Hi, our HPLC customers who run sensitive samples want the autosampler's rack cooled, and some want to denature in it too. Please design a rack cooling and heating module that goes under the sampler. It holds 96 tubes of 0.2 ml at 4 to 40 °C for storage and up to 70 °C for denaturing, in a 25 °C lab. Plan on 600 a year for at least five years, at a factory cost of about €750.

The sampler is 260 mm wide and weighs 25 kg. Measured from the middle of our front and from our top deck, its feet, 17 mm across and 10 high, land at x 91, 92 mm back, and at x ±91, 442 back. Its underside takes a 7.5 mm pin, 16 high, at x 110, 266 back. Its two front latches need 10 by 15 mm pockets in our top corners. The needle expects the standard 9 mm grid centred on x -38.5, 128 back, 72 mm above the deck, true to 1 mm. The sample bay has room for 165 by 140 mm round that centre. The setpoint comes on a 34-way ribbon and status goes on a 20-way one. Keep the deck within 140 mm of the bench, the unit within 300 by 560 mm without cables, and the mass under 12 kg.

It runs on 100 to 240 V through a C14 inlet, to IEC 61010-1. One control at the front cuts all power and takes a 50 N press. Condensate and spills must end in a waste line at our right side, never in the electronics. The drain tubing must be in reach from the front but covered in normal use, and the cover, left open, must survive 50 N anywhere on its free edge. We assemble and test here, have a small machine shop, and buy from the usual instrument suppliers: casting, moulding, printing, sheet metal, spinning, rubber, boards and finishing.

# The design

**What the needle and the stack fix**

The needle fixes the wells 72 mm above a deck that carries 250 N. The samples stand in the sampler's bay, the waste heat should leave below it, and condensate has to come down past both. Heights below are from the bench, and x and y from the middle of the front.

**Moving the heat**

1. *Two Peltier modules.* A refrigerant circuit cools well, but needs a separate heater for 70 °C. Peltier modules do both when the current reverses. Two stock 40 mm modules in series draw about 4.5 A at 24 V, or 108 W. At 4 °C I estimate 19 W of lift against a 7 W load, still to be tested.

2. *The heat sink stays in the case.* With the modules right under the rack there would be no long heat path, but most of the hot sink would then stand in the sampler's bay. So the sink's face lies at z 104, and an aluminium spacer 57 mm high leads up to the cold plate. It costs little: 7 W × 0.057 m / (167 W/mK × 0.00328 m²) = 0.7 K. Copper would save part of that, but in spacer, cold plate and rack, about 520 cm³, it adds 3.2 kg to an estimated 9 kg and breaks the 12 kg limit.

3. *A clamp set by lengths.* Four shoulder screws press the spacer's foot through disc springs: 4 × 560 N / 3,200 mm² = 0.7 MPa, without a torque wrench. Acetal bushes keep the screws' heat out of the foot.

4. *Air from below and the left, out at the rear.* The cost aim favours a plain comb extrusion, 130 by 150 by 60, and a stock 92 mm fan. The fan's 0.006 N m at 2,800 rpm is 1.8 W at the shaft, from a 3 W motor on two ball bearings. At an estimated 0.3 K/W, 130 W lifts the sink by 39 K, to 64 °C; its thermostat opens at 75 °C. A baffle and a duct make the air pass along the fins.

**Keeping water out of the cold parts and the electronics**

5. *A closed cold box.* A moulded frame on the sink holds seven foam layers round the spacer. A shroud closes the top, and sponge gaskets seal sink, rack and shroud.

6. *One welded gutter.* Condensate runs off the shroud, across its gasket and down a stainless surround into a tray. A separate surround would need a seal lying under water, so it is welded into the tray as a collar. The floor falls 2° forward and 2° to the right, to a spigot. A 5 by 8 silicone hose falls from there to a nipple at z 27 in the right side wall, where the waste line screws in from outside. Its bends are R 22; it kinks under R 13.

7. *A dry bay.* A partition at x 52 separates supply and control board from the wet side. Its cross wall leaves the bay behind the access plate wet, and a hole in the base drains that bay.

**Carrying the sampler and finding the wells**

8. *A sheet steel chassis.* A cast base needs a tool and machining. Punched galvanised sheet, 1.2 mm for the base and 1 mm for the walls, needs neither, which serves the cost. Bulkhead, rear panel and partition prop the 1.2 mm cover.

9. *A chain of pins.* Screw clearances would add up from wells to sampler. Dowels, shoulders and pilot pins instead lead from rack through spacer, sink, right bracket, base and partition to the cover's locating pin. Their play adds up to 0.35 mm a side from front to back, before threads and bends.

**The front**

10. *A hinged door over the drain tubing.* A lift-off panel gets mislaid. The door turns on two 4 mm pins and opens to 100°. There a tail on its hinge end meets a steel stop 12.4 mm from the pivot: 50 N × 136.2 / 12.4 = 550 N. A stay farther out would see less force, but would cross the tubing. The more heavily loaded pin takes about 300 N. A steel bar behind the bulkhead spreads the stop's pull.

11. *Mains stays at the rear.* A switch in the front would bring mains forward beside the wet bay. The button pushes a 4 mm stainless rod to a two-pole switch at the rear instead. The rod is cranked by 20 mm, so 50 N bends it by 1 N m, or 159 MPa.

**Power and wiring**

12. *Bought supply, own board.* An enclosed 24 V, 150 W supply feeds an H-bridge. A 98 °C thermal fuse on the spacer and the sink's thermostat lie in series with the modules. The mains pairs run in tied sleeves, and an earthed shield stands between the supply's terminals and the board. Module and sensor leads leave under the frame in sealant and make a drip loop before the partition. Split bushes grip the ribbons in the rear panel and the fan's lead in the duct wall.

**Making 600 a year**

- Bezel, door, sockets, button, frame and shroud: injection moulded, since 3,000 sets carry the tools. They have 0.6° draft; cross holes for pins, inserts and nipple are drilled in jigs.
- Chassis sheets and cover: punched and bent, with clinch nuts where the sheet is too thin to tap. Small sheets and those of the stainless gutter: laser cut, then bent or welded where needed.
- Rack, cold plate, spacer and well plate: milled 6061; the well plate is anodised black.
- Heat sink: sawn extrusion, its module face milled.
- Pins, bushes, coupler and nipple: turned. Stop bar: sawn and tapped. Spigot: sawn tube. Rod: bent wire.
- Gaskets and foam: die cut. Rear strip: cut from extruded EPDM. Films: laser cut. Both boards: FR4, etched and soldered.
- Bought: modules, fan, guard, supply, inlet, switch, sensors, hose, connectors and fasteners.

**Assembly and service**

1. Screw feet, baffle and duct to the base.
2. Build the thermal stack on the bench: brackets, modules, spacer, clamp, leads, frame, gutter, foam, cold plate, rack, shroud. Screw it to the base.
3. Build the front on its bulkhead, without the door, and slide it on.
4. Fit the hose while the right side is open, then the access plate.
5. Fit the partition with its electronics, then the switch and the mains pairs.
6. Fit the rear panel, then the fan on its own plate. For service this comes off from outside, once the cover is off and the fan's lead is free.
7. Hang the door and close the cover.

**Check against the brief**

- 4 to 40 °C, and 70 °C: to be tested.
- 96 wells on a 9 mm grid, 72 mm above the deck: met, centred on x -38.5, y 128, with the well plate's top at 196 − 124 = 72 mm.
- Wells true to 1 mm: to be measured; play takes 0.35 of it. The dimples also let the sampler and its needle down by 3 mm. If the 72 mm are meant for feet on a flat deck, the wells stand 3 mm too high. This must be settled from the sampler's drawing before release: for a flat deck the dimples must go, and the rear strip must grow by 3 mm. The model still has the dimples.
- Bay room: met, 147 by 125 mm over the surround's screw heads, in 165 by 140.
- Sampler's feet, pin, latches and ribbons: met, with three 21 mm dimples for the 17 mm feet, the 7.5 mm pin, 16 high, two sockets with pockets of 10.1 by 15.8 mm for the 10 by 15 needed, and both plugs, of 34 and 20 ways.
- 25 kg sampler: to be tested; all three feet land on cover sheet with no prop straight under them.
- Deck height: met, 124 mm of the 140 allowed.
- Outside size: met, 265 by 507 mm over screw heads, nipple and button, with the door shut; the limit is 300 by 560.
- Mass: estimated at 9 kg, to be weighed.
- All power cut at the front: met, both poles.
- 50 N on the button: to be tested.
- 100 to 240 V through a C14 inlet: met, by the bought supply, rated for 100 to 240 V, and inlet and switch, rated for 250 V.
- IEC 61010-1: to be tested.
- 50 N on the open door: missed at the top corner, where the tail's top rib is estimated to yield at about 40 N. At mid-edge it isn't shown that 50 N holds: there is little margin at the bulkhead's flange ends, whose stress must be worked out before release; to be tested. Before release the door must become twice as strong at that corner, for 2 × 40 = 80 N, since the 40 N is only an estimate, and be tested along the whole edge. The model still has the weaker door.
- Drain tubing in reach from the front, but covered: met. The hose's lower end and the nipple lie in the recess behind the door; the rest is behind the access plate, and is reached through a 92 by 58 mm window once two screws are out.
- Drainage: to be tested. The outlet is only 27 mm above the bench, so the waste bottle must stand lower than the bench.
- €750: not costed yet; to be summed from quotes before the moulds are ordered. The plain extrusion, stock fan, modules and supply, and untooled sheet serve it.

design.py (build123d, millimetres) builds the pieces and their assembly, and ends with product, the parts list, where each made piece names the folder of its shop programs. Its other words: bodies: what moves as one, the first standing still; joins: how the copies of a body hold; joints: a tree, each at 0 in the pose drawn; holds_by: the pair that keeps a setting, or hand, or load; stops: copies that meet at the end of a range; cables: drawn only; order: each copy with the way it comes from, and how far; show: about six seconds of the product at work; carries: the load of its use; yearly: how many are made in a year; spec: the ratings, loads, sizes and flows of such a product; drives: what moves each axis. Part 1 of 3:

FILE: design.py
"""Thermoelectric rack module of an HPLC autosampler: a 96-well rack, cooled or heated by two Peltier modules, on a stacking case."""
from math import cos, hypot, radians, sin, sqrt, tan

from build123d import *


UP, DOWN, LEFT, RIGHT, FORE, AFT = (0, 0, 1), (0, 0, -1), (-1, 0, 0), (1, 0, 0), (0, -1, 0), (0, 1, 0)

# ---------------------------------------------------------------- case
WIDTH, DEPTH = 260, 500
BOTTOM, TOP = 10, 124                       # underside of the base, top of the cover
FRONT = 50                                  # joint between bezel and cover
DRAFT = 0.6                                 # of all mouldings, in degrees
WALL = 2.5                                  # of the large mouldings
FILM, FILM_RECESS = 0.25, 0.4               # a film lies below the face, so that its edge can't be picked
STACK_X, STACK_Y = 91, (92, 442)            # feet below, dimples above

# cover
COVER_T, COVER_HALF, COVER_EDGE = 1.2, 129, 10.5
UNDER_COVER = TOP - COVER_T
OPENING = (166, 136)
DIMPLES = [(STACK_X, STACK_Y[0]), (STACK_X, STACK_Y[1]), (-STACK_X, STACK_Y[1])]
DIMPLE_D, DIMPLE_H, DIMPLE_BLEND = 21, 3, 0.6   # the embossing tool leaves no softer blend
NOTCH_Y, NOTCH_L, NOTCH_W, NOTCH_H = 271, 122, 8, 11.5   # the chamfer in the right edge
NOTCH_CUT, WELD_GAP = (9, 12.2), 0.2        # what is punched away for it
STRIP = (30, 134)
PIN_AT, PIN_D, PIN_H = (110, 266), 7.5, 16
PIN_SHANK, PIN_HOLE, PIN_RIVET = 5, 5.1, (7.5, 1.5)
PIN_PLATE_AT, PIN_PLATE_D, PIN_PLATE_T, PIN_PLATE_FLAT = (112, 274), 36, 1.5, 15.5
REAR_STRIP, REAR_STRIP_Y = (252, 12, BOTTOM - DIMPLE_H + 1), 484   # the sampler, with its feet in the dimples, presses it down by 1

# bezel and door
BOW_R = 1690                                # the front falls back 5 mm to each side
GROOVE_X, EDGE_R = 115, 0.6
RECESS_X, RECESS_FLOOR, RECESS_BACK = -13.5, 11.6, FRONT - WALL
SILL_Y, SILL_Z = 7, 8                       # front edge and underside of the recess floor
DOOR_BACK = 14.5
PIVOT, LUG_R = (123.4, 11), 6.4
LUG_Z = (15.5, 119)                         # faces of the two lugs toward the door
DOOR_OPEN, DOOR_MAX = 64, 100
DOOR_FREE, DOOR_STEP, DOOR_END = -136.2, -7.3, 6.3   # from the pivot: free edge, step at the lugs, hinge end
DOOR_Z, DOOR_WALL, HINGE_WALL, CATCH_WALL = (11.6, 123.6), 2, 3.5, 1.2
NUB_Z, NUB_R, NUB_H, CATCH_Z = 77, 2.5, 1.6, (69, 93)   # the nub reaches 0.5 into its hole, on a wall that springs
HINGE_PIN, HINGE_KNURL, HINGE_PIN_Z = (4, 28), (5, 15), (11.3, TOP - 2)   # the pins' outer ends
LUG_HOLE, DOOR_HOLE = 4.2, 3.95
DOOR_RIBS, DOOR_RIB, DOOR_RIB_END = 8, 1.7, -110     # the outer ones also hold the pins' inner ends
RIB_PITCH = (HINGE_PIN_Z[1] - HINGE_PIN_Z[0] - 27) / (DOOR_RIBS - 1)
RIB_Z = [sum(HINGE_PIN_Z) / 2 + (k - (DOOR_RIBS - 1) / 2) * RIB_PITCH for k in range(DOOR_RIBS)]
TAIL_L, TAIL_T, TAIL_Z = 12, 3.2, (RIB_Z[0] - 1.5, RIB_Z[-2] + 1.5)   # the door's tail, from the pivot
GUSSET = (-90, (-14, 9))                    # where the ribs begin to rise toward the tail, and their knee
SIDE_Y = 19                                 # front edge of the right wall
STOP_T, STOP_X, STOP_FINGER, STOP_SLOT = 2, (126.7, 111.3, 107.5, 116.5), 9, 11   # end of the foot, its bend, the hook's bend, its tip
STOP_FINGERS = [z + RIB_PITCH / 2 for z in RIB_Z[1:5]]
STOP_SCREWS = [(121, z) for z in (48, 73)]
STOP_BAR, STOP_BAR_X, STOP_BAR_Z = (20, 5), 115, (13.5, 120.5)
SOCKET = (12.9, 20.8, 16)
SOCKET_SCREW = (120.5, 97)
PANEL_Z = 103.5                             # button and lamps
BUTTON_X, BUTTON_Y, BUTTON, BUTTON_TRAVEL = -99, -2, (17, 8, 18), 3   # latched, it still stands 2 proud
LAMP_X, LAMP_PITCH = -47, 19
LAMPS = [LAMP_X + k * LAMP_PITCH for k in (-1, 0, 1)]
OVERLAY, LABEL, NAME_STRIP = (-112, -16.5, 83, 122), (-111, -48, 38.5, 78.5), (-9.5, 111, 19, 30)   # x0, x1, z0, z1
ACCESS_AT, ACCESS, ACCESS_SCREW_Z = (50.5, 61), (118, 82), 35.8
ACCESS_NOTCH = (12, 22, -11)                # x0, x1, top, from the plate's middle
ACCESS_LIFT = 18                            # the plate is lifted so far, off the hose, before it comes out
WINDOW = (92, 59)                           # behind the access plate
RECESS_HOLES = [(24.5, 16.2), (74.5, 16.2)]
BEZEL_BOSSES = [(-116, 28), (-116, 72)]

# ---------------------------------------------------------------- rack
RACK_X, RACK_Y = -38.5, 128
WELL_PITCH, WELL_GRID = 9, (12, 8)          # ANSI/SLAS 4 microplate grid
WELL_D, WELL_TAPER, WELL_TIP_R = 6, 8.5, 1.5   # cone of a 0.2 ml tube
RACK, RACK_Z = (114, 80, 18), 175
RACK_FLANGE_T, RACK_TAP_DEPTH = 7.5, 5.2
PLATE_T, PLATE_HOLE, PLATE_GROOVE = 3, 6.2, (1.5, 1)
RACK_SCREWS = [(0, 0)] + [(i * 5 * WELL_PITCH, j * 3 * WELL_PITCH) for i in (-1, 1) for j in (-1, 1)]
SHROUD, SHROUD_TOP = (140, 116, 31.5), 186
SHROUD_SCREWS = [(0, -43.3), (60.3, 0), (0, 43.3), (-60.3, 0)]
SURROUND, SURROUND_Z = (147, 124), (101.5, 154.5, 165)   # lower edge, top of the front, top of the sides
SURROUND_SCREW, SURROUND_R = (56.5, 130.5), 1.5
BACK_TABS, BACK_TAB = (124, 144), 8         # heights and length of the tabs that locate the surround's back in its sides
BACK_LEG_X, BACK_LEG = 52, 8
TRAY = (OPENING[0] + 10, OPENING[1] + 10)   # it reaches under the cover all round
TRAY_Z, TRAY_RIM, TRAY_FALL = 108.5, 119.5, 2   # underside at the rack's axis; the floor falls 2 degrees to the front and 2 to the right

# thermal stack, from the rack's middle
# Thermal paste, which is not drawn, fills the joints between sink, modules, spacer, cold plate and rack.
SINK_TOP, SINK_W, SINK_Y, SINK_BASE, FIN_H, FIN_PITCH = 104, 130, (-58, 92), 12, 48, 7
MODULE, MODULE_T, MODULE_X = 40, 4, 21
CLAMP_SCREWS = [(i * MODULE_X, j * 28.5) for i in (-1, 1) for j in (-1, 1)]
SHOULDER, CLAMP_THREAD = (5, 25), 6         # the screws stop on their shoulders, so that sizes set the preload
LEDGE = (73, 11)                            # the spacer's foot, across and high
BUSH_SEAT, BUSH_D, BUSH_BORE, BUSH_L, BUSH_FLANGE = 7, 6.95, 5.1, 10, (15, 2.8)
CLAMP_WASHER_T = 1.2
SPRING_H = SHOULDER[1] - MODULE_T - LEDGE[1] - BUSH_FLANGE[1] - CLAMP_WASHER_T   # 7.5 free, 4.2 solid; four times 560 N press the modules with 0.7 MPa
DOWEL_D, DOWEL_SLIP, PILOT_HOLE = 4, 4.05, 4.1   # pressed in, reamed to slip, punched to slip
RACK_DOWELS, RACK_DOWEL, SINK_DOWEL = [(-36, 0), (36, 0)], (20, 6), (10, 7)   # length, and how deep each is pressed in
COLD, COLD_T, COLD_R, COLD_TAP_DEPTH = (132, 98), 10, 4, 5.7
SPACER_Z = SINK_TOP + MODULE_T
SPACER = (2 * MODULE_X + MODULE, MODULE, RACK_Z - COLD_T - SPACER_Z)
SPACER_SCREWS = [(-22, 0), (22, 0)]
PROBE_AT, FUSE_AT = (10, 158), (0, 152)     # x, z on the spacer's back
T = 1                                       # of sheet metal, where nothing else is said
SINK_GASKET_T, SHROUD_GASKET_T, RACK_GASKET_T = 6, 6, 1.5
SHROUD_GASKET_W, SHROUD_GASKET_OVER = 8, 0.8   # free width, in a room of 5.25 to 5.5; how much larger a side it is cut than the surround's inside
FRAME, FRAME_Z, FRAME_FEET, FRAME_FOOT_D = (142, 118, 46.5), SINK_TOP, MODULE_T, 6.5
PAD_W, PAD_H = 10, 12                       # flat of the pads for the surround's screws
FRAME_WINDOW = (-48, 48, -41, 47)           # passes over the spacer with its screws and leads
FRAME_FLOOR = FRAME_Z + FRAME_FEET + WALL
FRAME_SCREWS = [(i * 58, j * 46) for i in (-1, 1) for j in (-1, 1)]
LEAD_Z, LEAD_X, LEAD_WAY = SINK_TOP + 1.4, 16, 18   # leads leave under the frame; a module's leads from its middle; width of their way
SEALED_LEADS = [(6.5, 1.6), (3.8, 1.6), (1.2, 1)]   # across and diameter, for modules, thermal fuse and thermistor, each with its mirror image
FOAM, FOAM_T, FOAM_LAYERS = (134, 111.5), 8, 7
THERMOSTAT_AT, THERMOSTAT_PITCH, THERMOSTAT_H = (-32, 83), 24, 10.5
BRACKET_SCREWS = [(sum(SINK_Y) / 2 + k * 45, SINK_TOP - SINK_BASE / 2) for k in (-1, 1)]   # y, z
SPIGOT_AT, SPIGOT = (TRAY[0] / 2 - 7.5, 7.5 - TRAY[1] / 2), (6, 0.5, 18)   # in the tray's lowest corner; diameter, wall, length
HOSE_D, HOSE_BORE, HOSE_R = 8, 5, 22        # with this wall it kinks under R 13
NIPPLE_AT, NIPPLE_SEATS = (36, 27), (127.24, 129.9)   # y, z; x of the right wall's two faces there
NIPPLE_FLATS, NIPPLE_HEAD = 14, 3           # of head and nut; a socket 22 across has room on the nut

# ---------------------------------------------------------------- chassis
BASE_T, BRACKET_T, FLANGE, FLANGE_HOLE = 1.2, 1.5, 15, 9
DECK, BACK = BOTTOM + BASE_T, DEPTH - 0.5
CHASSIS_HALF, BASE_SIDE = COVER_HALF - COVER_T - 0.1, 18
PARTITION_X, PARTITION_Y, CROSS_WALL = 52, (120, BACK - FLANGE - 1), 74
DUCT_Y, DUCT_HALF = (RACK_Y + SINK_Y[1] + 0.3, BACK - T - 0.5), SINK_W / 2 + T
DUCT_TOP, DUCT_LIP = 110, 12                # the roof clears the fan; its lip comes down behind the sink's base
BAFFLE_L = 85
DUCT_FOOT = DUCT_HALF - T + FLANGE_HOLE
BRACKET_FEET, BRACKET_PILOTS = (-55, 55), (-35, 35)
SIDE_SCREWS = [(100, 21), (275, 21), (450, 21), (FRONT + FLANGE_HOLE, 80), (BACK - FLANGE_HOLE, 80)]   # y, z
BULKHEAD_FEET = [(x, FRONT + FLANGE_HOLE) for x in (-100, 0, 100)]
REAR_FEET = [(x, BACK - FLANGE_HOLE) for x in (-112, 25, 110)]
PARTITION_FEET = [(PARTITION_X + FLANGE_HOLE, y) for y in (140, 275, 440)]
DUCT_FEET = [(RACK_X + i * DUCT_FOOT, y) for i in (-1, 1) for y in (250, 455)]
SINK_FEET = [(RACK_X + i * DUCT_FOOT, RACK_Y + sum(SINK_Y) / 2 + y) for i in (-1, 1) for y in BRACKET_FEET]
BAFFLE_FEET = [(RACK_X + x, RACK_Y + SINK_Y[1] - T + FLANGE_HOLE) for x in (-40, 40)]
BASE_SCREWS = BULKHEAD_FEET + BAFFLE_FEET + SINK_FEET + REAR_FEET + DUCT_FEET + PARTITION_FEET
# Pilot pins, dowels and the clamp screws' shoulders carry the place of the wells to the sampler's pin:
# rack and cold plate > spacer > sink > right bracket > base > partition > cover.
PILOT_L, PILOT_SEAT, COVER_PILOT = 6, 4.5, (PARTITION_X + FLANGE_HOLE, 185)
BASE_PILOTS = [(RACK_X + DUCT_FOOT, RACK_Y + sum(SINK_Y) / 2 + y) for y in BRACKET_PILOTS] + [COVER_PILOT]
FEET = [(i * STACK_X, y) for i in (-1, 1) for y in STACK_Y]
PARTITION_SCREWS = [(PARTITION_X + FLANGE_HOLE, z) for z in (40, 88)]
FAN_AT, FAN, FAN_T, FAN_HOLES, FAN_BORE = (RACK_X, 63), 92, 25, 82.5, 88   # standard 92 mm fan
FAN_SCREWS = [(FAN_AT[0] + i * FAN_HOLES / 2, FAN_AT[1] + j * FAN_HOLES / 2) for i in (-1, 1) for j in (-1, 1)]
FAN_PLATE = (120, 100)
FAN_PLATE_SCREWS = [(FAN_AT[0] + i * 54, FAN_AT[1] + j * 35) for i in (-1, 1) for j in (-1, 1)]
FAN_WINDOW = (FAN + 5, FAN + 1)             # in the rear panel; the lead passes beside the fan
FAN_BUSH_AT, FAN_WAYS = (480, 90), 3        # y, z in the duct's right wall, beside the fan's frame
INLET_AT, INLET_CUT, INLET_PITCH = (100, 40), (28, 32), 36                 # IEC 60320 C14 with filter and fuses
INLET_SCREWS = [(INLET_AT[0] + k * INLET_PITCH / 2, INLET_AT[1]) for k in (-1, 1)]
EARTH_AT, BOND_AT = (76, 68), (39, 85)
RIBBON_AT, RIBBON_CUTS = {34: (116, 88), 20: (101, 98)}, {34: (50, 8), 20: (32, 8), FAN_WAYS: (11, 7)}   # upright, by number of ways; the plugs pass the cuts
ROD_AT, ROD_D, ROD_Y, ROD_BEND = (-115, 91.5), 4, (0, 20, 387), (60, 6)    # start, crank, end; angle, radius
SWITCH_Y, SWITCH_PITCH, SWITCH_LEG = ROD_Y[2] + 18, 20, 21
SWITCH_BRACKET_SCREWS = [(SWITCH_Y - 12, ROD_AT[1] + k * SWITCH_PITCH / 2) for k in (-1, 1)]
COUPLER, COUPLER_BORE, COUPLER_SCREWS = (10, 20), 4.1, (4, 16)
GROMMET_HOLE, PLUG_HOLE = 12, 20            # the larger lets a lead's plug through, beside other leads
GROMMET_Z, GROMMET_Y = 108, (213, 240)      # leads of the cold parts, of fan and thermostat
LAMP_GROMMETS = [(-30, 80), (70, 80)]       # x, z in bulkhead and cross wall
SUPPLY, SUPPLY_AT, SUPPLY_HOLES, SUPPLY_THREAD = (159, 97, 30), (320, 18), (40, 118), 4
SUPPLY_SCREWS = [(SUPPLY_AT[0] + u, SUPPLY_AT[1] + SUPPLY[1] / 2) for u in SUPPLY_HOLES]

# mains wiring: one sleeved pair from the inlet to the switch, and one from there to the supply
CORE_D, CORE_R = 2, 6.5
SLEEVE_D, SLEEVE_BORE, SLEEVE_R = 5.5, 4.5, 17
TIE_HOLE, TIE_FOOT = 4.8, 1.5
TIE_RISE = TIE_FOOT + SLEEVE_D / 2
ROOF = DUCT_TOP + T
MAINS_LANES, MAINS_Y, MAINS_Z = (470, 460), (487.5, 305), 112   # y of the two pairs on the duct's roof and at their grommets
SUPPLY_LANE_X, INLET_LANE_X = -6, 104       # along the roof, and along the floor under the inlet
FAN_TIE_Y = 380
TIES = [   # the sheet that holds each, its seat, the way that it stands, the way that its lead runs, and its sleeve
    *[("Duct-1", (x, MAINS_LANES[0], ROOF), UP, RIGHT, "Inlet sleeve-1") for x in (-97, -12)],
    ("Duct-1", (-97, MAINS_LANES[1], ROOF), UP, RIGHT, "Supply sleeve-1"),
    ("Duct-1", (SUPPLY_LANE_X, 385, ROOF), UP, AFT, "Supply sleeve-1"),
    ("Duct-1", (19, MAINS_Y[1], ROOF), UP, RIGHT, "Supply sleeve-1"),
    ("Duct-1", (RACK_X + DUCT_HALF, FAN_TIE_Y, FAN_BUSH_AT[1]), RIGHT, AFT, None),
    ("Base-1", (INLET_LANE_X, 430, DECK), UP, AFT, "Inlet sleeve-1"),
]
SHIELD_Y, SHIELD_Z, SHIELD_W, SHIELD_FOOT = 295, (58, 119), 32, (21, 30)
SHIELD_SCREWS = [(SHIELD_Y + 12, SHIELD_Z[0] + SHIELD_FOOT[1] / 2 + k * 8) for k in (-1, 1)]   # y, z

# boards
BOARD_T = 1.6
CONTROL, CONTROL_AT, STANDOFF_H = (160, 84), (210, 61), 8
CONTROL_POST = (-9, 19)                     # a fifth standoff, between the chokes, takes the push on the power plugs
CONTROL_HOLES, CONTROL_HOLE_D = [(i * 75, j * 37) for i in (-1, 1) for j in (-1, 1)] + [CONTROL_POST], 3.2
PLUGS = {"J1": (72, -20, 90), "J2": (-20, 33, 0), "J3": (-2, 33, 0), "J4": (-36, 35, 0), "J5": (-50, 35, 0), "J6": (-72, 15, 90), "J7": (57, 12, 90), "J8": (72, 10, 90), "J10": (16, 33, 0)}   # x, y, turn
POWER_PLUGS = ("J1", "J2", "J3", "J10")     # supply, modules, thermal fuse, thermostat
LAMP_BOARD, LAMP_BOARD_AT = (58, 26), (LAMP_X, 8.6, 98)
LAMP_HOLES, LAMP_HOLE_D, LAMP_PLUG = [(-22, -6), (22, -6)], 2.4, (0, -6)
RIBBON_PITCH, RIBBON_T = 1.27, 1.2

STANDING, HANGING = (Align.CENTER, Align.CENTER, Align.MIN), (Align.CENTER, Align.CENTER, Align.MAX)
CUT, KEEP = Mode.SUBTRACT, Mode.INTERSECT
LEAN, FALL = tan(radians(DRAFT)), tan(radians(TRAY_FALL))
TRAY_FLOOR = Plane(origin=(RACK_X, RACK_Y, TRAY_Z), x_dir=(1, 0, -FALL), z_dir=(FALL, -FALL, 1))

# self-clinching nuts: the sheet that holds each, its thread, its seat, and the way that its body points
CLINCH = {3: (4.2, 6.3, 1.5), 4: (5.4, 7.9, 2)}   # shank, body, height
NUTS = [
    *[("Base-1", 4, (x, y, DECK), UP) for x, y in FEET],
    *[("Base-1", 3, (s * (CHASSIS_HALF - BASE_T), y, z), (-s, 0, 0)) for s in (-1, 1) for y, z in SIDE_SCREWS[:3]],
    *[(host, 3, (s * (CHASSIS_HALF - T), y, z), (-s, 0, 0)) for s in (-1, 1) for host, (y, z) in zip(("Bulkhead-1", "Rear panel-1"), SIDE_SCREWS[3:])],
    *[(host, 3, (x, y, DECK + t), UP) for host, feet, t in (
        ("Bulkhead-1", BULKHEAD_FEET, T), ("Rear panel-1", REAR_FEET, T), ("Partition-1", PARTITION_FEET, T), ("Duct-1", DUCT_FEET, T), ("Baffle-1", BAFFLE_FEET, T),
        ("Sink bracket-1", SINK_FEET[:2], BRACKET_T), ("Sink bracket-2", SINK_FEET[2:], BRACKET_T)) for x, y in feet],
    *[("Bulkhead-1", 4, (ACCESS_AT[0], FRONT + T, ACCESS_AT[1] + k * ACCESS_SCREW_Z), AFT) for k in (-1, 1)],
    ("Bulkhead-1", 3, (-SOCKET_SCREW[0], FRONT + T, SOCKET_SCREW[1]), AFT),
    ("Rear panel-1", 4, (BOND_AT[0], BACK - T, BOND_AT[1]), FORE),
    *[("Rear panel-1", 3, (x, BACK - T, z), FORE) for x, z in FAN_PLATE_SCREWS],
    *[("Partition-1", 3, (x, BACK - 2 * T, z), FORE) for x, z in PARTITION_SCREWS],
    *[("Partition-1", 3, (PARTITION_X, y, z), LEFT) for y, z in SHIELD_SCREWS],
    *[("Duct-1", 3, (RACK_X - DUCT_HALF + T, y, z), RIGHT) for y, z in SWITCH_BRACKET_SCREWS],
]


# ---------------------------------------------------------------- features
def at_x(x):
    return Plane.YZ.offset(x)


def at_y(y):
    """Sketch plane with x and z as its axes; it faces the front."""
    return Plane.XZ.offset(-y)


def at_z(z):
    return Plane.XY.offset(z)


def on(point, way):
    return Location(Plane(origin=point, z_dir=way))


def span(u0, u1, v0, v1, r=0, mode=Mode.ADD):
    """A rectangle between its four edges."""
    with Locations(((u0 + u1) / 2, (v0 + v1) / 2)):
        if r:
            RectangleRounded(abs(u1 - u0), abs(v1 - v0), r, mode=mode)
        else:
            Rectangle(abs(u1 - u0), abs(v1 - v0), mode=mode)


def circles(points, d, mode=CUT):
    with Locations(*points):
        Circle(d / 2, mode=mode)


def block(x0, x1, y0, y1, z0, z1, mode=Mode.ADD):
    with Locations(((x0 + x1) / 2, (y0 + y1) / 2, (z0 + z1) / 2)):
        Box(abs(x1 - x0), abs(y1 - y0), abs(z1 - z0), mode=mode)


def rounds(points, way, d, length, mode=Mode.ADD):
    with Locations(*[on(p, way) for p in points]):
        Cylinder(d / 2, length, align=STANDING, mode=mode)


def holes(points, way, d, depth):
    rounds(points, way, d, depth, CUT)


def tapped(points, way, d, pitch, depth):
    """Blind thread; its core hole goes three pitches deeper."""
    holes(points, way, d, depth)
    holes(points, way, d - pitch, depth + 3 * pitch)


def cones(points, way, d, length, taper=DRAFT, mode=Mode.ADD):
    """Drafted bosses, or with CUT cored holes; d is the diameter at the point."""
    with Locations(*[on(p, way) for p in points]):
        Cone(d / 2, d / 2 - length * tan(radians(taper)), length, align=STANDING, mode=mode)


def countersinks(points, d, hole):
    with Locations(*points):
        Cone(hole / 2, d / 2, (d - hole) / 2, align=HANGING, mode=CUT)


def nut_holes(host, origin):
    """The holes for a sheet's clinch nuts; origin is where the sheet's own origin stands."""
    for _, d, seat, way in (nut for nut in NUTS if nut[0] == host):
        holes([Vector(seat) - Vector(origin)], -Vector(way), CLINCH[d][0], BRACKET_T)


def tie_holes(host, origin):
    """The holes for a sheet's push-mount ties."""
    for _, seat, way, *_ in (tie for tie in TIES if tie[0] == host):
        holes([Vector(seat) - Vector(origin)], -Vector(way), TIE_HOLE, BRACKET_T)


def drafted(plane, u0, u1, v0, v1, length, taper=DRAFT, r=0):
    """A block on the plane that narrows along its length, or with a negative taper widens."""
    shrink = abs(length) * tan(radians(taper))
    with BuildPart() as part:
        for offset_by, less in ((0, 0), (length, shrink)):
            with BuildSketch(plane.offset(offset_by)):
                span(u0 + less, u1 - less, v0 + less, v1 - less, r and r - less)
        loft(ruled=True)
    return part.part


def folded(plane, points, t=T, r=None):
    """Section of a sheet whose middle runs through the points, with bends of inside radius r."""
    r, line = r or t, [Vector(p) for p in points]
    normals = [(b - a).normalized().rotate(Axis.Z, 90) for a, b in zip(line, line[1:])]
    mitres = [normals[0], *((a + b) / (1 + a.dot(b)) for a, b in zip(normals, normals[1:])), normals[-1]]
    sides = {s: [p + m * (s * t / 2) for p, m in zip(line, mitres)] for s in (1, -1)}
    with BuildSketch(plane) as section:
        Polygon(*sides[-1], *sides[1][::-1], align=None)
        for k in range(1, len(line) - 1):
            inner = 1 if normals[k - 1].cross(normals[k]).Z > 0 else -1
            for s, radius in ((inner, r), (-inner, r + t)):
                fillet(section.vertices().sort_by_distance(sides[s][k])[0], radius)
    return section.sketch


def flange(start, end, outward, toward, height=FLANGE):
    """Edge flange from start to end, which lie on its outer corner; outward runs along the sheet, toward along the flange."""
    plane = Plane(origin=start, x_dir=outward, z_dir=Vector(outward).cross(Vector(toward)))
    section = folded(plane, [(-3 * T, T / 2), (-T / 2, T / 2), (-T / 2, height)])
    extrude(section, amount=(Vector(end) - Vector(start)).length, dir=(Vector(end) - Vector(start)).normalized())


def bow_y(x, depth=0):
    return BOW_R - sqrt((BOW_R - depth) ** 2 - x * x)


def bowed(depth=0, origin=(0, 0)):
    """All that lies more than depth behind the bowed front."""
    reach = WIDTH / 2 + 10
    with BuildPart() as part:
        with BuildSketch():
            with BuildLine():
                arc = ThreePointArc(*[(x - origin[0], bow_y(x, depth) - origin[1]) for x in (-reach, 0, reach)])
                Polyline(arc @ 1, (reach - origin[0], 2 * FRONT), (-reach - origin[0], 2 * FRONT), arc @ 0)
            make_face()
        extrude(amount=TOP + 10)
    return part.part


def front_layer(field, depth, origin=(0, 0), margin=0):
    """What lies in front of that depth within a field of the bowed front: a groove or a recess for a film."""
    x0, x1, z0, z1 = field
    with BuildPart() as part:
        block(x0 - margin - origin[0], x1 + margin - origin[0], -2 - origin[1], 10 - origin[1], z0 - margin, z1 + margin)
        add(bowed(depth, origin), mode=CUT)
    return part.part


def turned(points):
    """Half section about z, from radius and height."""
    with BuildSketch(Plane.XZ) as section:
        Polygon(*points, align=None)
    return section.sketch


# ---------------------------------------------------------------- bezel, door and what sits in them
def bezel_hollow():
    """The room behind the left panel."""
    with BuildPart() as part:
        add(drafted(at_y(FRONT), WALL - WIDTH / 2, RECESS_X - WALL, BOTTOM + WALL, TOP - WALL, FRONT))
        add(bowed(WALL), mode=KEEP)
    return part.part


def bezel_corners():
    """Notches for the two sockets, and the slot that cores out the upper lug. The right socket stands hard behind that lug, and backs it."""
    inner, y, z = WIDTH / 2 - SOCKET[0] - 0.2, FRONT - SOCKET[1], TOP - SOCKET[2] - 0.2
    notches = [drafted(at_y(y), *sorted((s * inner, s * (inner + 20))), z, TOP + 8, y - FRONT, -DRAFT) for s in (-1, 1)]
    return notches + [drafted(at_y(y), PIVOT[0] - 2.5, PIVOT[0] + 2.5, HINGE_PIN_Z[1], TOP + 4, y - PIVOT[1] + 2.5)]


def stop_y():
    """Where the tip of the door's tail lies when the door is fully open."""
    x = DOOR_END - TAIL_T + (TAIL_L - DOOR_BACK + PIVOT[1]) * LEAN
    return PIVOT[1] + x * sin(radians(DOOR_MAX)) + TAIL_L * cos(radians(DOOR_MAX))


def recess_side(y):
    return RECESS_X - (RECESS_BACK - y) * LEAN


def bezel_moulding():
    half, lug_x, sill_end = WIDTH / 2, PIVOT[0] - LUG_R, PIVOT[0] - LUG_R + WALL
    with BuildPart() as skin:
        with BuildSketch(at_y(FRONT)):
            Polygon((-half, BOTTOM), (RECESS_X - WALL, BOTTOM), (RECESS_X - WALL, SILL_Z), (sill_end, SILL_Z), (sill_end, BOTTOM + 1), (half, BOTTOM + 1), (half, TOP), (-half, TOP), align=None)
        extrude(amount=FRONT + 1, taper=DRAFT)
        add(bowed(), mode=KEEP)
    with BuildPart() as lugs:
        add(drafted(at_y(FRONT - SOCKET[1]), lug_x, half + 5, LUG_Z[1] - 0.2, TOP + 5, FRONT))
        add(drafted(at_y(RECESS_BACK), lug_x, half + 5, 0, LUG_Z[0] + 0.3, FRONT))
        with BuildSketch():
            circles([PIVOT], 2 * LUG_R, Mode.ADD)
            span(lug_x - 1, half + 1, PIVOT[1], FRONT)
        extrude(amount=TOP + 10, mode=KEEP)
        add(skin.part, mode=KEEP)
    with BuildPart() as part:
        add(skin.part)
        add(bezel_hollow(), mode=CUT)
        # recess, and the room for the door in front of it
        add(drafted(at_y(RECESS_BACK), RECESS_X, half - WALL - 0.3, RECESS_FLOOR, TOP - WALL - 0.3, FRONT, -DRAFT), mode=CUT)
        add(drafted(at_y(DOOR_BACK), recess_side(DOOR_BACK), half + 5, LUG_Z[0], TOP + 5, FRONT, -DRAFT), mode=CUT)
        add(drafted(at_y(SILL_Y), recess_side(SILL_Y), half + 5, 0, TOP, FRONT, -DRAFT), mode=CUT)
        add(drafted(at_y(SILL_Y), -half, 0, 0, BOTTOM + (FRONT - SILL_Y) * LEAN, FRONT, -DRAFT), mode=CUT)
        add(drafted(at_y(SIDE_Y), sill_end + 2, half + 5, 0, TOP + 5, FRONT, -DRAFT), mode=CUT)
        add(drafted(at_y(PIVOT[1] + TAIL_L + 1.3), sill_end + 2, half + 5, TAIL_Z[0] - 0.5, TAIL_Z[1] + 0.5, FRONT, -DRAFT), mode=CUT)
        add(lugs.part)
        add(bezel_corners(), mode=CUT)
        panel = part.faces().sort_by(Axis.Y)[0].edges()
        fillet([panel.sort_by(Axis.Z)[-1], panel.sort_by(Axis.X)[0]], EDGE_R)
        # back wall: window behind the access plate, screw holes, two spare holes that the bulkhead blanks, room for the socket's leg
        with BuildSketch(at_y(FRONT)):
            with Locations(ACCESS_AT):
                RectangleRounded(*WINDOW, 4)
            span(116.5, half - WALL - 0.4, SOCKET_SCREW[1] - 5, TOP - 13)
            span(112, 118, TOP - 21, TOP - 16)
            circles([(ACCESS_AT[0], ACCESS_AT[1] + k * ACCESS_SCREW_Z) for k in (-1, 1)] + STOP_SCREWS + RECESS_HOLES, 4.5, Mode.ADD)
        extrude(amount=WALL, mode=CUT)
        # front panel
        add(front_layer((-GROOVE_X - 0.6, -GROOVE_X + 0.6, 0, TOP + 5), 0.6), mode=CUT)
        add(front_layer(OVERLAY, FILM_RECESS, margin=0.3), mode=CUT)
        with BuildSketch(at_y(8)):
            with Locations((BUTTON_X, PANEL_Z)):
                RectangleRounded(BUTTON[0] + 0.6, BUTTON[1] + 0.6, 0.8)
            circles([(x, PANEL_Z) for x in LAMPS], 3.3, Mode.ADD)
        extrude(amount=8, mode=CUT)
        # bosses for the lamp board and for two inserts
        for u, v in LAMP_HOLES:
            x, y, z = LAMP_X + u, LAMP_BOARD_AT[1], LAMP_BOARD_AT[2] + v
            cones([(x, y, z)], FORE, 4.8, y - bow_y(x) - 1.5, -DRAFT)
            cones([(x, y, z)], FORE, 1.8, 5.6, mode=CUT)
        for x, z in BEZEL_BOSSES:
            cones([(x, FRONT, z)], FORE, 8.4, FRONT - bow_y(x) - 1.5, -DRAFT)
            cones([(x, FRONT, z)], FORE, 5, FRONT - bow_y(x) - WALL, mode=CUT)
    return part.part


CATCH_HOLE = ((RECESS_X, PIVOT[1] + 0.45, NUB_Z - 0.15), LEFT, 4, 4)   # takes the shut door's nub
NIPPLE_HOLE = ((WIDTH / 2, *NIPPLE_AT), LEFT, 10.2, 4)


def make_bezel():
    with BuildPart() as part:
        add(bezel_moulding())
        holes([(*PIVOT, 0)], UP, LUG_HOLE, TOP)
        for mouth, way, d, depth in (CATCH_HOLE, NIPPLE_HOLE):
            holes([mouth], way, d, depth)
    return part.part


def door_hollow():
    back, z0, z1, w = DOOR_BACK - PIVOT[1], DOOR_Z[0] + 1.4, DOOR_Z[1], DOOR_WALL
    with BuildPart() as part:
        add(drafted(at_y(back), DOOR_FREE + w, DOOR_STEP - w, z0 + w, z1 - w, DOOR_BACK))
        add(drafted(at_y(back), DOOR_STEP - 2 * w, DOOR_END - TAIL_T, LUG_Z[0] + 0.2 + HINGE_WALL, LUG_Z[1] - 0.3 - HINGE_WALL, DOOR_BACK))
        add(drafted(at_y(back), DOOR_FREE + CATCH_WALL, DOOR_FREE + 2 * w, *CATCH_Z, DOOR_BACK))
        add(bowed(w + 0.2, PIVOT), mode=KEEP)
    return part.part


def door_relief():
    """The step that passes over the recess floor."""
    return drafted(at_y(SILL_Y - 1 - PIVOT[1]), DOOR_FREE - 5, DOOR_STEP + 2, 5, DOOR_Z[0] + 1.4, -9, -DRAFT)


def door_ribs():
    """They carry a push on the open door to its tail and pins, and run on into the tail as gussets"""
    back, end = DOOR_BACK - PIVOT[1], DOOR_END - 1
    with BuildPart() as part:
        for z in RIB_Z:
            length = PIVOT[1] + TAIL_L if z < TAIL_Z[1] else DOOR_BACK
            add(drafted(at_y(-PIVOT[1]), DOOR_RIB_END, end, z - DOOR_RIB / 2, z + DOOR_RIB / 2, -length))
        with BuildSketch():
            Polygon((DOOR_FREE, back), (GUSSET[0], back), GUSSET[1], (end, TAIL_L - 0.2), (end, 2 * TAIL_L), (DOOR_FREE, 2 * TAIL_L), align=None)
        extrude(amount=TOP, mode=CUT)
        add(drafted(at_y(-PIVOT[1]), DOOR_RIB_END, DOOR_STEP - 1, LUG_Z[1] - 2.3, LUG_Z[1] - 0.3, -DOOR_BACK))   # continues the upper hinge wall
        add(bowed(1, PIVOT), mode=KEEP)
    return part.solids()


def door_moulding():
    back, low, high = DOOR_BACK - PIVOT[1], LUG_Z[0] + 0.2, LUG_Z[1] - 0.3
    with BuildPart() as part:
        add(drafted(at_y(back), DOOR_FREE, DOOR_STEP, *DOOR_Z, DOOR_BACK + 1))
        add(drafted(at_y(back), DOOR_STEP - 2, DOOR_END, low, high, DOOR_BACK + 1))
        add(bowed(0, PIVOT), mode=KEEP)
        fillet(part.faces().sort_by(Axis.Y)[0].edges(), EDGE_R)
        add(door_hollow(), mode=CUT)
        add(drafted(at_y(back), DOOR_END - TAIL_T, DOOR_END, *TAIL_Z, back - TAIL_L))   # tail
        add(door_ribs())
        add(door_relief(), mode=CUT)
        add(front_layer((GROOVE_X - 0.9, GROOVE_X, 0, TOP + 5), 0.6, PIVOT), mode=CUT)
        add(front_layer(NAME_STRIP, FILM_RECESS, PIVOT, 0.3), mode=CUT)
        # free edge: knock-out panel for tubing, and the catch nub
        block(DOOR_FREE - 1, DOOR_FREE + 0.8, 2.5 - PIVOT[1], back, 22.5, 68, CUT)
        with BuildPart():
            with Locations((DOOR_FREE + NUB_R - NUB_H, 0, NUB_Z)):
                Sphere(NUB_R)
            split(bisect_by=at_x(DOOR_FREE + 1), keep=Keep.BOTTOM)
    return part.part


DOOR_HOLES = [((0, 0, z), way, DOOR_HOLE, HINGE_PIN[1] - 2) for z, way in ((LUG_Z[1] - 0.3, DOWN), (LUG_Z[0] + 0.2, UP))]


def make_door():
    """Shut, about its pivot."""
    with BuildPart() as part:
        add(door_moulding())
        for mouth, way, d, depth in DOOR_HOLES:
            holes([mouth], way, d, depth)
    return part.part


def make_door_stop():
    """Its fingers reach between the door's ribs and catch the tail 12.4 from the pivot: 50 N on the free edge give 550 N here, and 300 N on each pin.
    Its two screws hold the bezel's right end to the bulkhead"""
    t, (end, root, bend, tip) = STOP_T, STOP_X
    foot, hook, low = RECESS_BACK - t / 2, stop_y() - t / 2, STOP_FINGERS[0] - STOP_FINGER / 2
    slope = Vector(root - bend, foot - hook).normalized()
    with BuildPart() as part:
        extrude(folded(at_z(low), [(end, foot), (root, foot), (bend, hook), (tip, hook)], t), amount=STOP_FINGERS[-1] - STOP_FINGERS[0] + STOP_FINGER, dir=UP)
        with BuildSketch(Plane(origin=Vector(bend, hook) + slope * STOP_SLOT, x_dir=UP, z_dir=-slope)):
            with Locations(*[(z + RIB_PITCH / 2, 0) for z in STOP_FINGERS[:-1]]):
                Rectangle(RIB_PITCH - STOP_FINGER, 30)
        extrude(amount=2 * STOP_SLOT, mode=CUT)
        holes([(x, RECESS_BACK, z) for x, z in STOP_SCREWS], FORE, 4.5, t)
    return part.part


STOP_BAR_TAPS = [(*SOCKET_SCREW, 3)] + [(x, z, 4) for x, z in STOP_SCREWS]


def make_stop_bar():
    """The nut plate of the door stop, behind the bulkhead. It carries the stop's pull to the bezel's floor and top, where the pins push back"""
    w, t = STOP_BAR
    with BuildPart() as part:
        block(STOP_BAR_X - w / 2, STOP_BAR_X + w / 2, 0, t, *STOP_BAR_Z)
        for x, z, d in STOP_BAR_TAPS:
            holes([(x, 0, z)], AFT, d, t)
    return part.part


def make_hinge_pin():
    """Its outer end is z = 0. Where it enters the door it is knurled to 4.15; the knurl isn't drawn"""
    with BuildPart() as part:
        Cylinder(HINGE_PIN[0] / 2, HINGE_PIN[1], align=STANDING)
        chamfer(part.edges().sort_by(Axis.Z)[-1], 0.5)
    return part.part


def socket_pockets():
    """The latch's pocket, its window to the chassis, and the fork for the screw."""
    w, d, h = SOCKET
    screw_x, screw_z = SOCKET_SCREW[0] - WIDTH / 2, SOCKET_SCREW[1] - TOP
    return [drafted(at_x(-w), 2 - d, -2.8, 2 - h, 5, w - 2.8), drafted(at_x(-w), -5, 2, 2 - h, -7, 6.5), drafted(at_x(-w), -5, 2, screw_z - 1.7, screw_z + 1.7, screw_x + w + 1.7)]


def make_right_socket():
    """Takes the latch of the unit above. Origin: its outer, rear, top corner."""
    w, d, h = SOCKET
    with BuildPart() as part:
        add(drafted(at_x(-w), -d, 0, -h, 0, w))
        add(drafted(at_x(-w), -WALL, 0, SOCKET_SCREW[1] - TOP - 4.5, 2 - h, 7.5))   # leg
        add(drafted(at_x(-w), -WALL, 0, -20.5, -16.5, -4.5))                        # peg
        add(socket_pockets(), mode=CUT)
    return part.part


def make_left_socket():
    with BuildPart() as part:
        add(mirror(make_right_socket(), Plane.YZ, mode=Mode.PRIVATE))
    return part.part


def make_access_plate():
    x0, x1, top = ACCESS_NOTCH
    low = -ACCESS[1] / 2
    with BuildPart() as part:
        with BuildSketch() as outline:
            Rectangle(*ACCESS)
            chamfer(outline.vertices(), 10)
            Polygon((x0 - 3, low), (x1 + 3, low), (x1, low + 3), (x1, top), (x0, top), (x0, low + 3), align=None, mode=CUT)
            circles([(0, -ACCESS_SCREW_Z), (0, ACCESS_SCREW_Z)], 4.5)
        extrude(amount=T)
    return part.part


def film(field, depth, windows=False):
    """A printed film as it lies on the bowed front, with its back that deep."""
    with BuildPart() as part:
        with BuildSketch(at_y(10)):
            span(*field, 1.5)
            if windows:
                with Locations((BUTTON_X, PANEL_Z)):
                    RectangleRounded(BUTTON[0] + 1, BUTTON[1] + 1, 1, mode=CUT)
                circles([(x, PANEL_Z) for x in LAMPS], 3.6)
        extrude(amount=12)
        add(bowed(depth - FILM), mode=KEEP)
        add(bowed(depth), mode=CUT)
    return part.part


def make_overlay():
    return film(OVERLAY, FILM_RECESS, True)


def make_label():
    return film(LABEL, 0)


def make_name_strip():
    return film(NAME_STRIP, FILM_RECESS)


def make_button():
    """Its face is at y = 0."""
    w, h, length = BUTTON
    with BuildPart() as part:
        add(drafted(at_y(length), -w / 2, w / 2, -h / 2, h / 2, length, r=0.8))
        with BuildSketch(at_x(0)):
            with BuildLine():
                arc = ThreePointArc((1.2, -h / 2), (0, 0), (1.2, h / 2))
                Polyline(arc @ 1, (length, h / 2), (length, -h / 2), arc @ 0)
            make_face()
        extrude(amount=w, both=True, mode=KEEP)
        for s in (-1, 1):   # cored each side of the rod's socket
            add(drafted(at_y(length), *sorted((s * 3.3, s * (w / 2 - 1.3))), 1.3 - h / 2, h / 2 - 1.3, length - 2, r=0.8), mode=CUT)
        cones([(0, length, 0)], FORE, ROD_D + 0.4, length + BUTTON_Y - ROD_Y[0], mode=CUT)
    return part.part


def rod_crank():
    """Direction and size of the rod's offset, and the straight between its two bends."""
    offset_by = Vector(ROD_AT[0] - BUTTON_X, 0, ROD_AT[1] - PANEL_Z)
    angle, r = radians(ROD_BEND[0]), ROD_BEND[1]
    return offset_by, (offset_by.length - 2 * r * (1 - cos(angle))) / sin(angle)


def make_push_rod():
    """Carries the button's push to the mains switch at the rear"""
    offset_by, _ = rod_crank()
    first = ROD_Y[1] + ROD_BEND[1] * tan(radians(ROD_BEND[0] / 2))
    second = first + offset_by.length / tan(radians(ROD_BEND[0]))
    with BuildPart() as part:
        with BuildLine():
            FilletPolyline((0, ROD_Y[0], 0), (0, first, 0), offset_by + (0, second, 0), offset_by + (0, ROD_Y[2], 0), radius=ROD_BEND[1])
        with BuildSketch(at_y(ROD_Y[0])):
            Circle(ROD_D / 2)
        sweep()
        chamfer(part.edges().filter_by(GeomType.CIRCLE).sort_by(Axis.Y)[0], 0.4)
        chamfer(part.edges().filter_by(GeomType.CIRCLE).sort_by(Axis.Y)[-1], 0.4)
    return part.part


def make_coupler():
    """Two set screws hold it on the rod and on the switch's stem"""
    with BuildPart() as part:
        Cylinder(COUPLER[0] / 2, COUPLER[1], align=STANDING)
        holes([(0, 0, 0)], UP, COUPLER_BORE, COUPLER[1])
        chamfer(part.faces().sort_by(Axis.Z)[-1].outer_wire().edges(), 0.3)
        holes([(0, -COUPLER[0] / 2, z) for z in COUPLER_SCREWS], AFT, 3, COUPLER[0] / 2)
    return part.part


# ---------------------------------------------------------------- cover and what sits on it
def make_cover():
    t, half, low = COVER_T, COVER_HALF - COVER_T / 2, COVER_EDGE - TOP
    with BuildPart() as part:
        extrude(folded(at_y(FRONT), [(-half, low), (-half, -t / 2), (half, -t / 2), (half, low)], t), amount=DEPTH - FRONT, dir=AFT)
        with Locations(*[(x, y, -t) for x, y in DIMPLES]):
            Cone(DIMPLE_D / 2, DIMPLE_D / 2 + DIMPLE_H, DIMPLE_H, align=HANGING)
        with Locations(*DIMPLES):
            Cone(DIMPLE_D / 2, DIMPLE_D / 2 + DIMPLE_H, DIMPLE_H, align=HANGING, mode=CUT)
        fillet(part.faces().filter_by(GeomType.CONE).edges().filter_by(GeomType.CIRCLE), DIMPLE_BLEND)
        with Locations((RACK_X, RACK_Y, 0)):
            Box(*OPENING, 10, mode=CUT)
        # a punch press can't form across a bend, so the chamfer in the right edge is welded into a notch
        block(COVER_HALF - NOTCH_CUT[0], COVER_HALF + 1, NOTCH_Y - NOTCH_L / 2, NOTCH_Y + NOTCH_L / 2, -NOTCH_CUT[1], 1, CUT)
        holes([(*PIN_AT, 0)], DOWN, PIN_HOLE, t)
        holes([(*COVER_PILOT, 0)], DOWN, PILOT_SEAT, t)   # under the cover strip
        holes([(-COVER_HALF, y, z - TOP) for y, z in SIDE_SCREWS], RIGHT, 3.4, 2 * COVER_HALF)
        with BuildSketch(at_x(-COVER_HALF)):   # air inlet
            with Locations((135, 62 - TOP)), GridLocations(9, 36, 13, 2):
                SlotOverall(30, 4, rotation=90)
        extrude(amount=t, mode=CUT)
    return part.part


def make_chute():
    """The chamfer in the cover's right edge, with its two closed ends. It is TIG welded in, dressed flush and coated with the cover.
    Origin: the middle of its upper edge; x runs down the slope."""
    t, r, slope, half = COVER_T, COVER_T / 2, hypot(NOTCH_W, NOTCH_H), NOTCH_L / 2 - WELD_GAP
    apex = Vector(NOTCH_W, NOTCH_H) * NOTCH_W / slope
    first, last = r * NOTCH_W / NOTCH_H, slope - r * NOTCH_H / NOTCH_W
    with BuildPart() as part:
        extrude(folded(at_x(first), [(t / 2 - half, NOTCH_W), (t / 2 - half, -t / 2), (half - t / 2, -t / 2), (half - t / 2, NOTCH_W)], t, r), amount=last - first, dir=RIGHT)
        with BuildSketch(at_y(0)) as end:
            Polygon((first, -t), (last, -t), (last, r), apex, (first, r), align=None)
            fillet(end.vertices().sort_by(Axis.Y)[-1], 2 * t)
        extrude(amount=NOTCH_L, both=True, mode=KEEP)
        block(0, slope, r + t - half, half - r - t, -t, 0)
    return part.part


def make_cover_strip():
    with BuildPart() as part:
        with BuildSketch():
            RectangleRounded(*STRIP, 0.5)
        extrude(amount=COVER_T)
    return part.part

def make_pin_plate():
    with BuildPart() as part:
        with BuildSketch():
            Circle(PIN_PLATE_D / 2)
            span(COVER_HALF - NOTCH_CUT[0] - PIN_PLATE_AT[0], PIN_PLATE_D, -PIN_PLATE_D, PIN_PLATE_D, mode=CUT)
            span(-PIN_PLATE_D, PIN_PLATE_D, -PIN_PLATE_D, -PIN_PLATE_FLAT, mode=CUT)
            circles([(PIN_AT[0] - PIN_PLATE_AT[0], PIN_AT[1] - PIN_PLATE_AT[1])], PIN_HOLE)
        extrude(amount=PIN_PLATE_T)
    return part.part


PIN_GRIP, PIN_COLLAR = PIN_PLATE_T + COVER_T, (8.5, 2)


def pin_head():
    """From the shank's root to the top, as radius and height above the plate."""
    r, top, collar = PIN_D / 2, PIN_H - PIN_PLATE_T, PIN_COLLAR[0] / 2
    return [(PIN_SHANK / 2, 0), (collar, 0), (collar, PIN_COLLAR[1] - 0.5), (r, PIN_COLLAR[1]), (r, top - 2), (r - 2, top)]


def pin_with(tail):
    """The pin with that outline under its collar."""
    *straight, side, tip = pin_head()
    with BuildPart() as part:
        with BuildSketch(Plane.XZ):
            with BuildLine():
                Polyline(tip, (0, tip[1]), (0, tail[0][1]), *tail, *straight, side)
                RadiusArc(side, tip, -2)
            make_face()
        revolve(axis=Axis.Z)
    return part.part


def make_locating_pin():
    """Locates the sampler. Its shank is riveted over under the cover, steel on steel."""
    d, high = PIN_RIVET
    return pin_with([(d / 2, -PIN_GRIP - high), (d / 2, -PIN_GRIP), (PIN_SHANK / 2, -PIN_GRIP)])


def make_rear_strip():
    """Seal against the sampler's underside: two ribs, hollow so that they give."""
    (length, w, h), r = REAR_STRIP, 3.2
    ribs = [(r, h - r), (w - r, h - r)]
    with BuildPart() as part:
        with BuildSketch(at_x(0)):
            span(0, w, 0, h - r)
            circles(ribs, 2 * r, Mode.ADD)
            circles(ribs, 2 * (r - 1))
        extrude(amount=length / 2, both=True)
    return part.part


# ---------------------------------------------------------------- chassis
def make_base():
    t, half = BASE_T, CHASSIS_HALF - BASE_T / 2
    with BuildPart() as part:
        extrude(folded(at_y(FRONT), [(-half, BASE_SIDE), (-half, t / 2), (half, t / 2), (half, BASE_SIDE)], t), amount=BACK - FRONT, dir=AFT)
        with BuildSketch():
            circles(BASE_SCREWS, 3.4, Mode.ADD)
            with Locations((RACK_X + 20, 120)), GridLocations(8, 35, 10, 3):   # air for the fins
                SlotOverall(30, 4, rotation=90)
            with Locations((96, 340)), GridLocations(3.5, 3.5, 12, 24):        # air for the supply, through the 2 mm holes of IEC 61010-1
                Circle(1)
            circles(BASE_PILOTS, PILOT_SEAT, Mode.ADD)
            circles([(PARTITION_X, 75)], 6, Mode.ADD)                          # lets a leak out of the bay behind the access plate
        extrude(amount=t, mode=CUT)
        nut_holes("Base-1", (0, 0, BOTTOM))
        tie_holes("Base-1", (0, 0, BOTTOM))
    return part.part


def end_wall(inward, top_flange):
    """What bulkhead and rear panel share: the web and four flanges. Its outer face is y = 0."""
    half, toward = CHASSIS_HALF, (0, inward, 0)
    block(2 * T - half, half - 2 * T, 0, inward * T, DECK + 2 * T, UNDER_COVER - 2 * T)
    flange((4 - half, 0, DECK), (half - 4, 0, DECK), DOWN, toward)
    flange((10 - half, 0, UNDER_COVER), (half - 10, 0, UNDER_COVER), UP, toward, top_flange)
    for s in (-1, 1):
        flange((s * half, 0, BOTTOM + BASE_SIDE + 2), (s * half, 0, 102), (s, 0, 0), toward)


def make_bulkhead():
    with BuildPart() as part:
        end_wall(1, RACK_Y - OPENING[1] / 2 - FRONT - 0.5)
        with BuildSketch(at_y(T)):
            with Locations(ACCESS_AT):
                Rectangle(WINDOW[0], WINDOW[1] - 1)
            circles(BEZEL_BOSSES + STOP_SCREWS + [ROD_AT], 4.5, Mode.ADD)
            circles([SOCKET_SCREW], 3.4, Mode.ADD)
            circles(LAMP_GROMMETS[:1], PLUG_HOLE, Mode.ADD)
        extrude(amount=T, mode=CUT)
        nut_holes("Bulkhead-1", (0, FRONT, 0))
    return part.part


def make_rear_panel():
    with BuildPart() as part:
        end_wall(-1, FLANGE)
        with BuildSketch(at_y(0)):
            with Locations(FAN_AT):
                Rectangle(*FAN_WINDOW)
            circles(PARTITION_SCREWS + INLET_SCREWS, 3.4, Mode.ADD)
            circles([EARTH_AT], 4, Mode.ADD)
            with Locations(INLET_AT):
                Rectangle(*INLET_CUT)
            for ways, at in RIBBON_AT.items():
                with Locations(at):
                    Rectangle(*RIBBON_CUTS[ways], rotation=90)
            with Locations((81, 99)), GridLocations(6, 6, 4, 6):   # vents of the dry bay
                Circle(1.7)
        extrude(amount=T, mode=CUT)
        nut_holes("Rear panel-1", (0, BACK, 0))
    return part.part


def make_fan_plate():
    """Comes off from outside, with fan and guard on it."""
    with BuildPart() as part:
        with BuildSketch():
            RectangleRounded(*FAN_PLATE, 3)
            Circle(FAN_BORE / 2, mode=CUT)
            for places, d in ((FAN_SCREWS, 4.5), (FAN_PLATE_SCREWS, 3.4)):
                circles([Vector(p) - Vector(FAN_AT) for p in places], d)
        extrude(amount=T)
    return part.part


def make_partition():
    """Parts the wet side from the electronics, and props the cover. Its cross wall leaves the bay behind the access plate on the wet side;
    the fan draws air past supply and board through the slots in it."""
    (front, y1), back = PARTITION_Y, BACK - T
    y0, low, high = front + 2 * T, DECK + 2 * T, UNDER_COVER - 2 * T
    with BuildPart() as part:
        with BuildSketch(at_x(0)):
            span(y0, back - 2 * T, low, high)
            circles([(y, GROMMET_Z) for y in GROMMET_Y], PLUG_HOLE)
            circles([(y, MAINS_Z) for y in MAINS_Y], GROMMET_HOLE)
            circles([(CONTROL_AT[0] + u, CONTROL_AT[1] + v) for u, v in CONTROL_HOLES], 4.2)
            circles(SUPPLY_SCREWS, 3.4)
        extrude(amount=T)
        flange((0, y0, DECK), (0, y1, DECK), DOWN, RIGHT)
        flange((0, y0, UNDER_COVER), (0, y1 - 4, UNDER_COVER), UP, RIGHT)
        flange((0, back, 30), (0, back, 98), AFT, RIGHT)
        flange((0, front, low), (0, front, high), FORE, RIGHT, CROSS_WALL)
        with BuildSketch(at_y(front + T)):
            circles([(LAMP_GROMMETS[1][0] - PARTITION_X, LAMP_GROMMETS[1][1])], PLUG_HOLE, Mode.ADD)
            with Locations((52, 76)), GridLocations(8, 35, 5, 2):
                SlotOverall(30, 4, rotation=90)
        extrude(amount=T, mode=CUT)
        holes([(FLANGE_HOLE, COVER_PILOT[1], DECK)], UP, PILOT_HOLE, T)
        with BuildSketch(at_z(UNDER_COVER)):   # the cover's sides locate it across the case
            with Locations((FLANGE_HOLE, COVER_PILOT[1])):
                SlotOverall(6, PILOT_HOLE)
        extrude(amount=-T, mode=CUT)
        nut_holes("Partition-1", (PARTITION_X, 0, 0))
    return part.part


def make_mains_shield():
    """An earthed wall between the supply's mains terminals and the control board."""
    (low, high), (length, foot) = SHIELD_Z, SHIELD_FOOT
    with BuildPart() as part:
        extrude(folded(at_z(low), [(SHIELD_W, T / 2), (T / 2, T / 2), (T / 2, length)]), amount=high - low, dir=UP)
        block(0, 3 * T, 0, length, low + foot, high, CUT)   # clears the grommet
        fillet(part.edges().filter_by(Axis.Y).group_by(Axis.X)[-1], 3)
        holes([(0, y - SHIELD_Y, z) for y, z in SHIELD_SCREWS], RIGHT, 3.4, T)
    return part.part


def make_duct():
    half, foot, top, low = DUCT_HALF - T / 2, DUCT_HALF - T + FLANGE, DUCT_TOP + T / 2, DECK + T / 2
    front, back = DUCT_Y
    with BuildPart() as part:
        extrude(folded(at_y(front), [(-foot, low), (-half, low), (-half, top), (half, top), (half, low), (foot, low)]), amount=back - front, dir=AFT)
        block(-DUCT_HALF, DUCT_HALF, front, front + 2 * T, ROOF - 5, ROOF, CUT)   # relief for the lip's bend
        flange((3 - DUCT_HALF, front, ROOF), (DUCT_HALF - 3, front, ROOF), FORE, DOWN, DUCT_LIP)
        block(-foot, foot, PARTITION_Y[1], BACK, DECK, DECK + 6, CUT)   # clears the rear panel's flange
        with Locations((DUCT_HALF, *FAN_BUSH_AT)):
            Box(2 * T, *RIBBON_CUTS[FAN_WAYS][::-1], mode=CUT)
        holes([(DUCT_HALF, y, z) for y, z in SUPPLY_SCREWS], LEFT, 7, 2 * DUCT_HALF)   # a driver reaches the supply's screws
        nut_holes("Duct-1", (RACK_X, 0, 0))
        tie_holes("Duct-1", (RACK_X, 0, 0))
    return part.part


def make_baffle():
    """Keeps the air in the fins."""
    shelf = SINK_TOP - SINK_BASE - FIN_H - 0.5 - T / 2
    with BuildPart() as part:
        extrude(folded(at_x(0), [(-BAFFLE_L, shelf), (-T / 2, shelf), (-T / 2, DECK + T / 2), (FLANGE - T, DECK + T / 2)]), amount=SINK_W / 2 - 0.4, both=True)
        nut_holes("Baffle-1", (RACK_X, RACK_Y + SINK_Y[1], 0))
    return part.part


def make_sink_bracket():
    t = BRACKET_T
    with BuildPart() as part:
        extrude(folded(at_y(0), [(t / 2, SINK_TOP - 0.3), (t / 2, DECK + t / 2), (FLANGE, DECK + t / 2)], t), amount=(SINK_Y[1] - SINK_Y[0]) / 2, both=True)
        holes([(0, y - sum(SINK_Y) / 2, z) for y, z in BRACKET_SCREWS], RIGHT, 3.4, t)
        holes([(0, 0, BRACKET_SCREWS[0][1])], RIGHT, PILOT_HOLE, t)
        with BuildSketch(at_z(DECK)):
            circles([(FLANGE_HOLE, BRACKET_PILOTS[0])], PILOT_HOLE, Mode.ADD)
            with Locations((FLANGE_HOLE, BRACKET_PILOTS[1])):
                SlotOverall(6, PILOT_HOLE, rotation=90)
        extrude(amount=t, mode=CUT)
        nut_holes("Sink bracket-2", (RACK_X + SINK_W / 2, RACK_Y + sum(SINK_Y) / 2, 0))
    return part.part


def make_switch_bracket():
    """Origin: the switch's axis, on the front face."""
    t, wall = BRACKET_T, RACK_X - DUCT_HALF - ROD_AT[0]
    with BuildPart() as part:
        extrude(folded(at_z(0), [(-10, t / 2), (wall - t / 2, t / 2), (wall - t / 2, -SWITCH_LEG)], t), amount=SWITCH_PITCH / 2 + 6, both=True)
        holes([(0, 0, 0)], AFT, 7, t)
        holes([(0, 0, k * SWITCH_PITCH / 2) for k in (-1, 1)], AFT, 3.4, t)
        holes([(wall, y - SWITCH_Y, z - ROD_AT[1]) for y, z in SWITCH_BRACKET_SCREWS], LEFT, 3.4, t)
    return part.part


# ---------------------------------------------------------------- thermal stack, each piece about the rack's axis
def sink_section():
    """Corners of a plain comb profile, 130 x 60."""
    half, root, tip = SINK_W / 2, -SINK_BASE, -SINK_BASE - FIN_H
    points = [(half, 0), (-half, 0), (-half, tip), (2.2 - half, tip), (2.6 - half, root)]
    for x in range(-8 * FIN_PITCH, 9 * FIN_PITCH, FIN_PITCH):
        points += [(x - 1.1, root), (x - 0.7, tip), (x + 0.7, tip), (x + 1.1, root)]
    return points + [(half - 2.6, root), (half - 2.2, tip), (half, tip)]


SINK_TAPS = FRAME_SCREWS + [(THERMOSTAT_AT[0] + k * THERMOSTAT_PITCH / 2, THERMOSTAT_AT[1]) for k in (-1, 1)]
SINK_TAP_DEPTH, SIDE_TAP_DEPTH, CLAMP_TAP_DEPTH = 6.5, 8.5, CLAMP_THREAD + 1.2
SINK_DOWEL_AT = (SINK_W / 2, sum(SINK_Y) / 2, -SINK_BASE / 2)


def make_heat_sink():
    """All its holes are blind, so the fan's air can't reach the modules"""
    with BuildPart() as part:
        with BuildSketch(at_y(SINK_Y[1])):
            Polygon(*sink_section(), align=None)
        extrude(amount=SINK_Y[1] - SINK_Y[0])
        tapped(CLAMP_SCREWS, DOWN, 4, 0.7, CLAMP_TAP_DEPTH)
        holes([SINK_DOWEL_AT], LEFT, DOWEL_D, SINK_DOWEL[1] + 1)
        tapped(SINK_TAPS, DOWN, 3, 0.5, SINK_TAP_DEPTH)
        for s in (-1, 1):
            tapped([(s * SINK_W / 2, y, z - SINK_TOP) for y, z in BRACKET_SCREWS], (-s, 0, 0), 3, 0.5, SIDE_TAP_DEPTH)
    return part.part


def bush_profile():
    r, (d, h) = BUSH_D / 2, BUSH_FLANGE
    return [(r - 0.4, BUSH_L), (r, BUSH_L - 0.4), (r, 0), (d / 2, 0), (d / 2, -h)]


def make_clamp_bush():
    """Keeps a clamp screw's heat out of the spacer"""
    with BuildPart() as part:
        revolve(turned([(BUSH_BORE / 2, BUSH_L), *bush_profile(), (BUSH_BORE / 2, -BUSH_FLANGE[1])]), axis=Axis.Z)
    return part.part


PROBE = (4, 18)
SPACER_TAP_DEPTH, FUSE_TAP_DEPTH = 10, 7
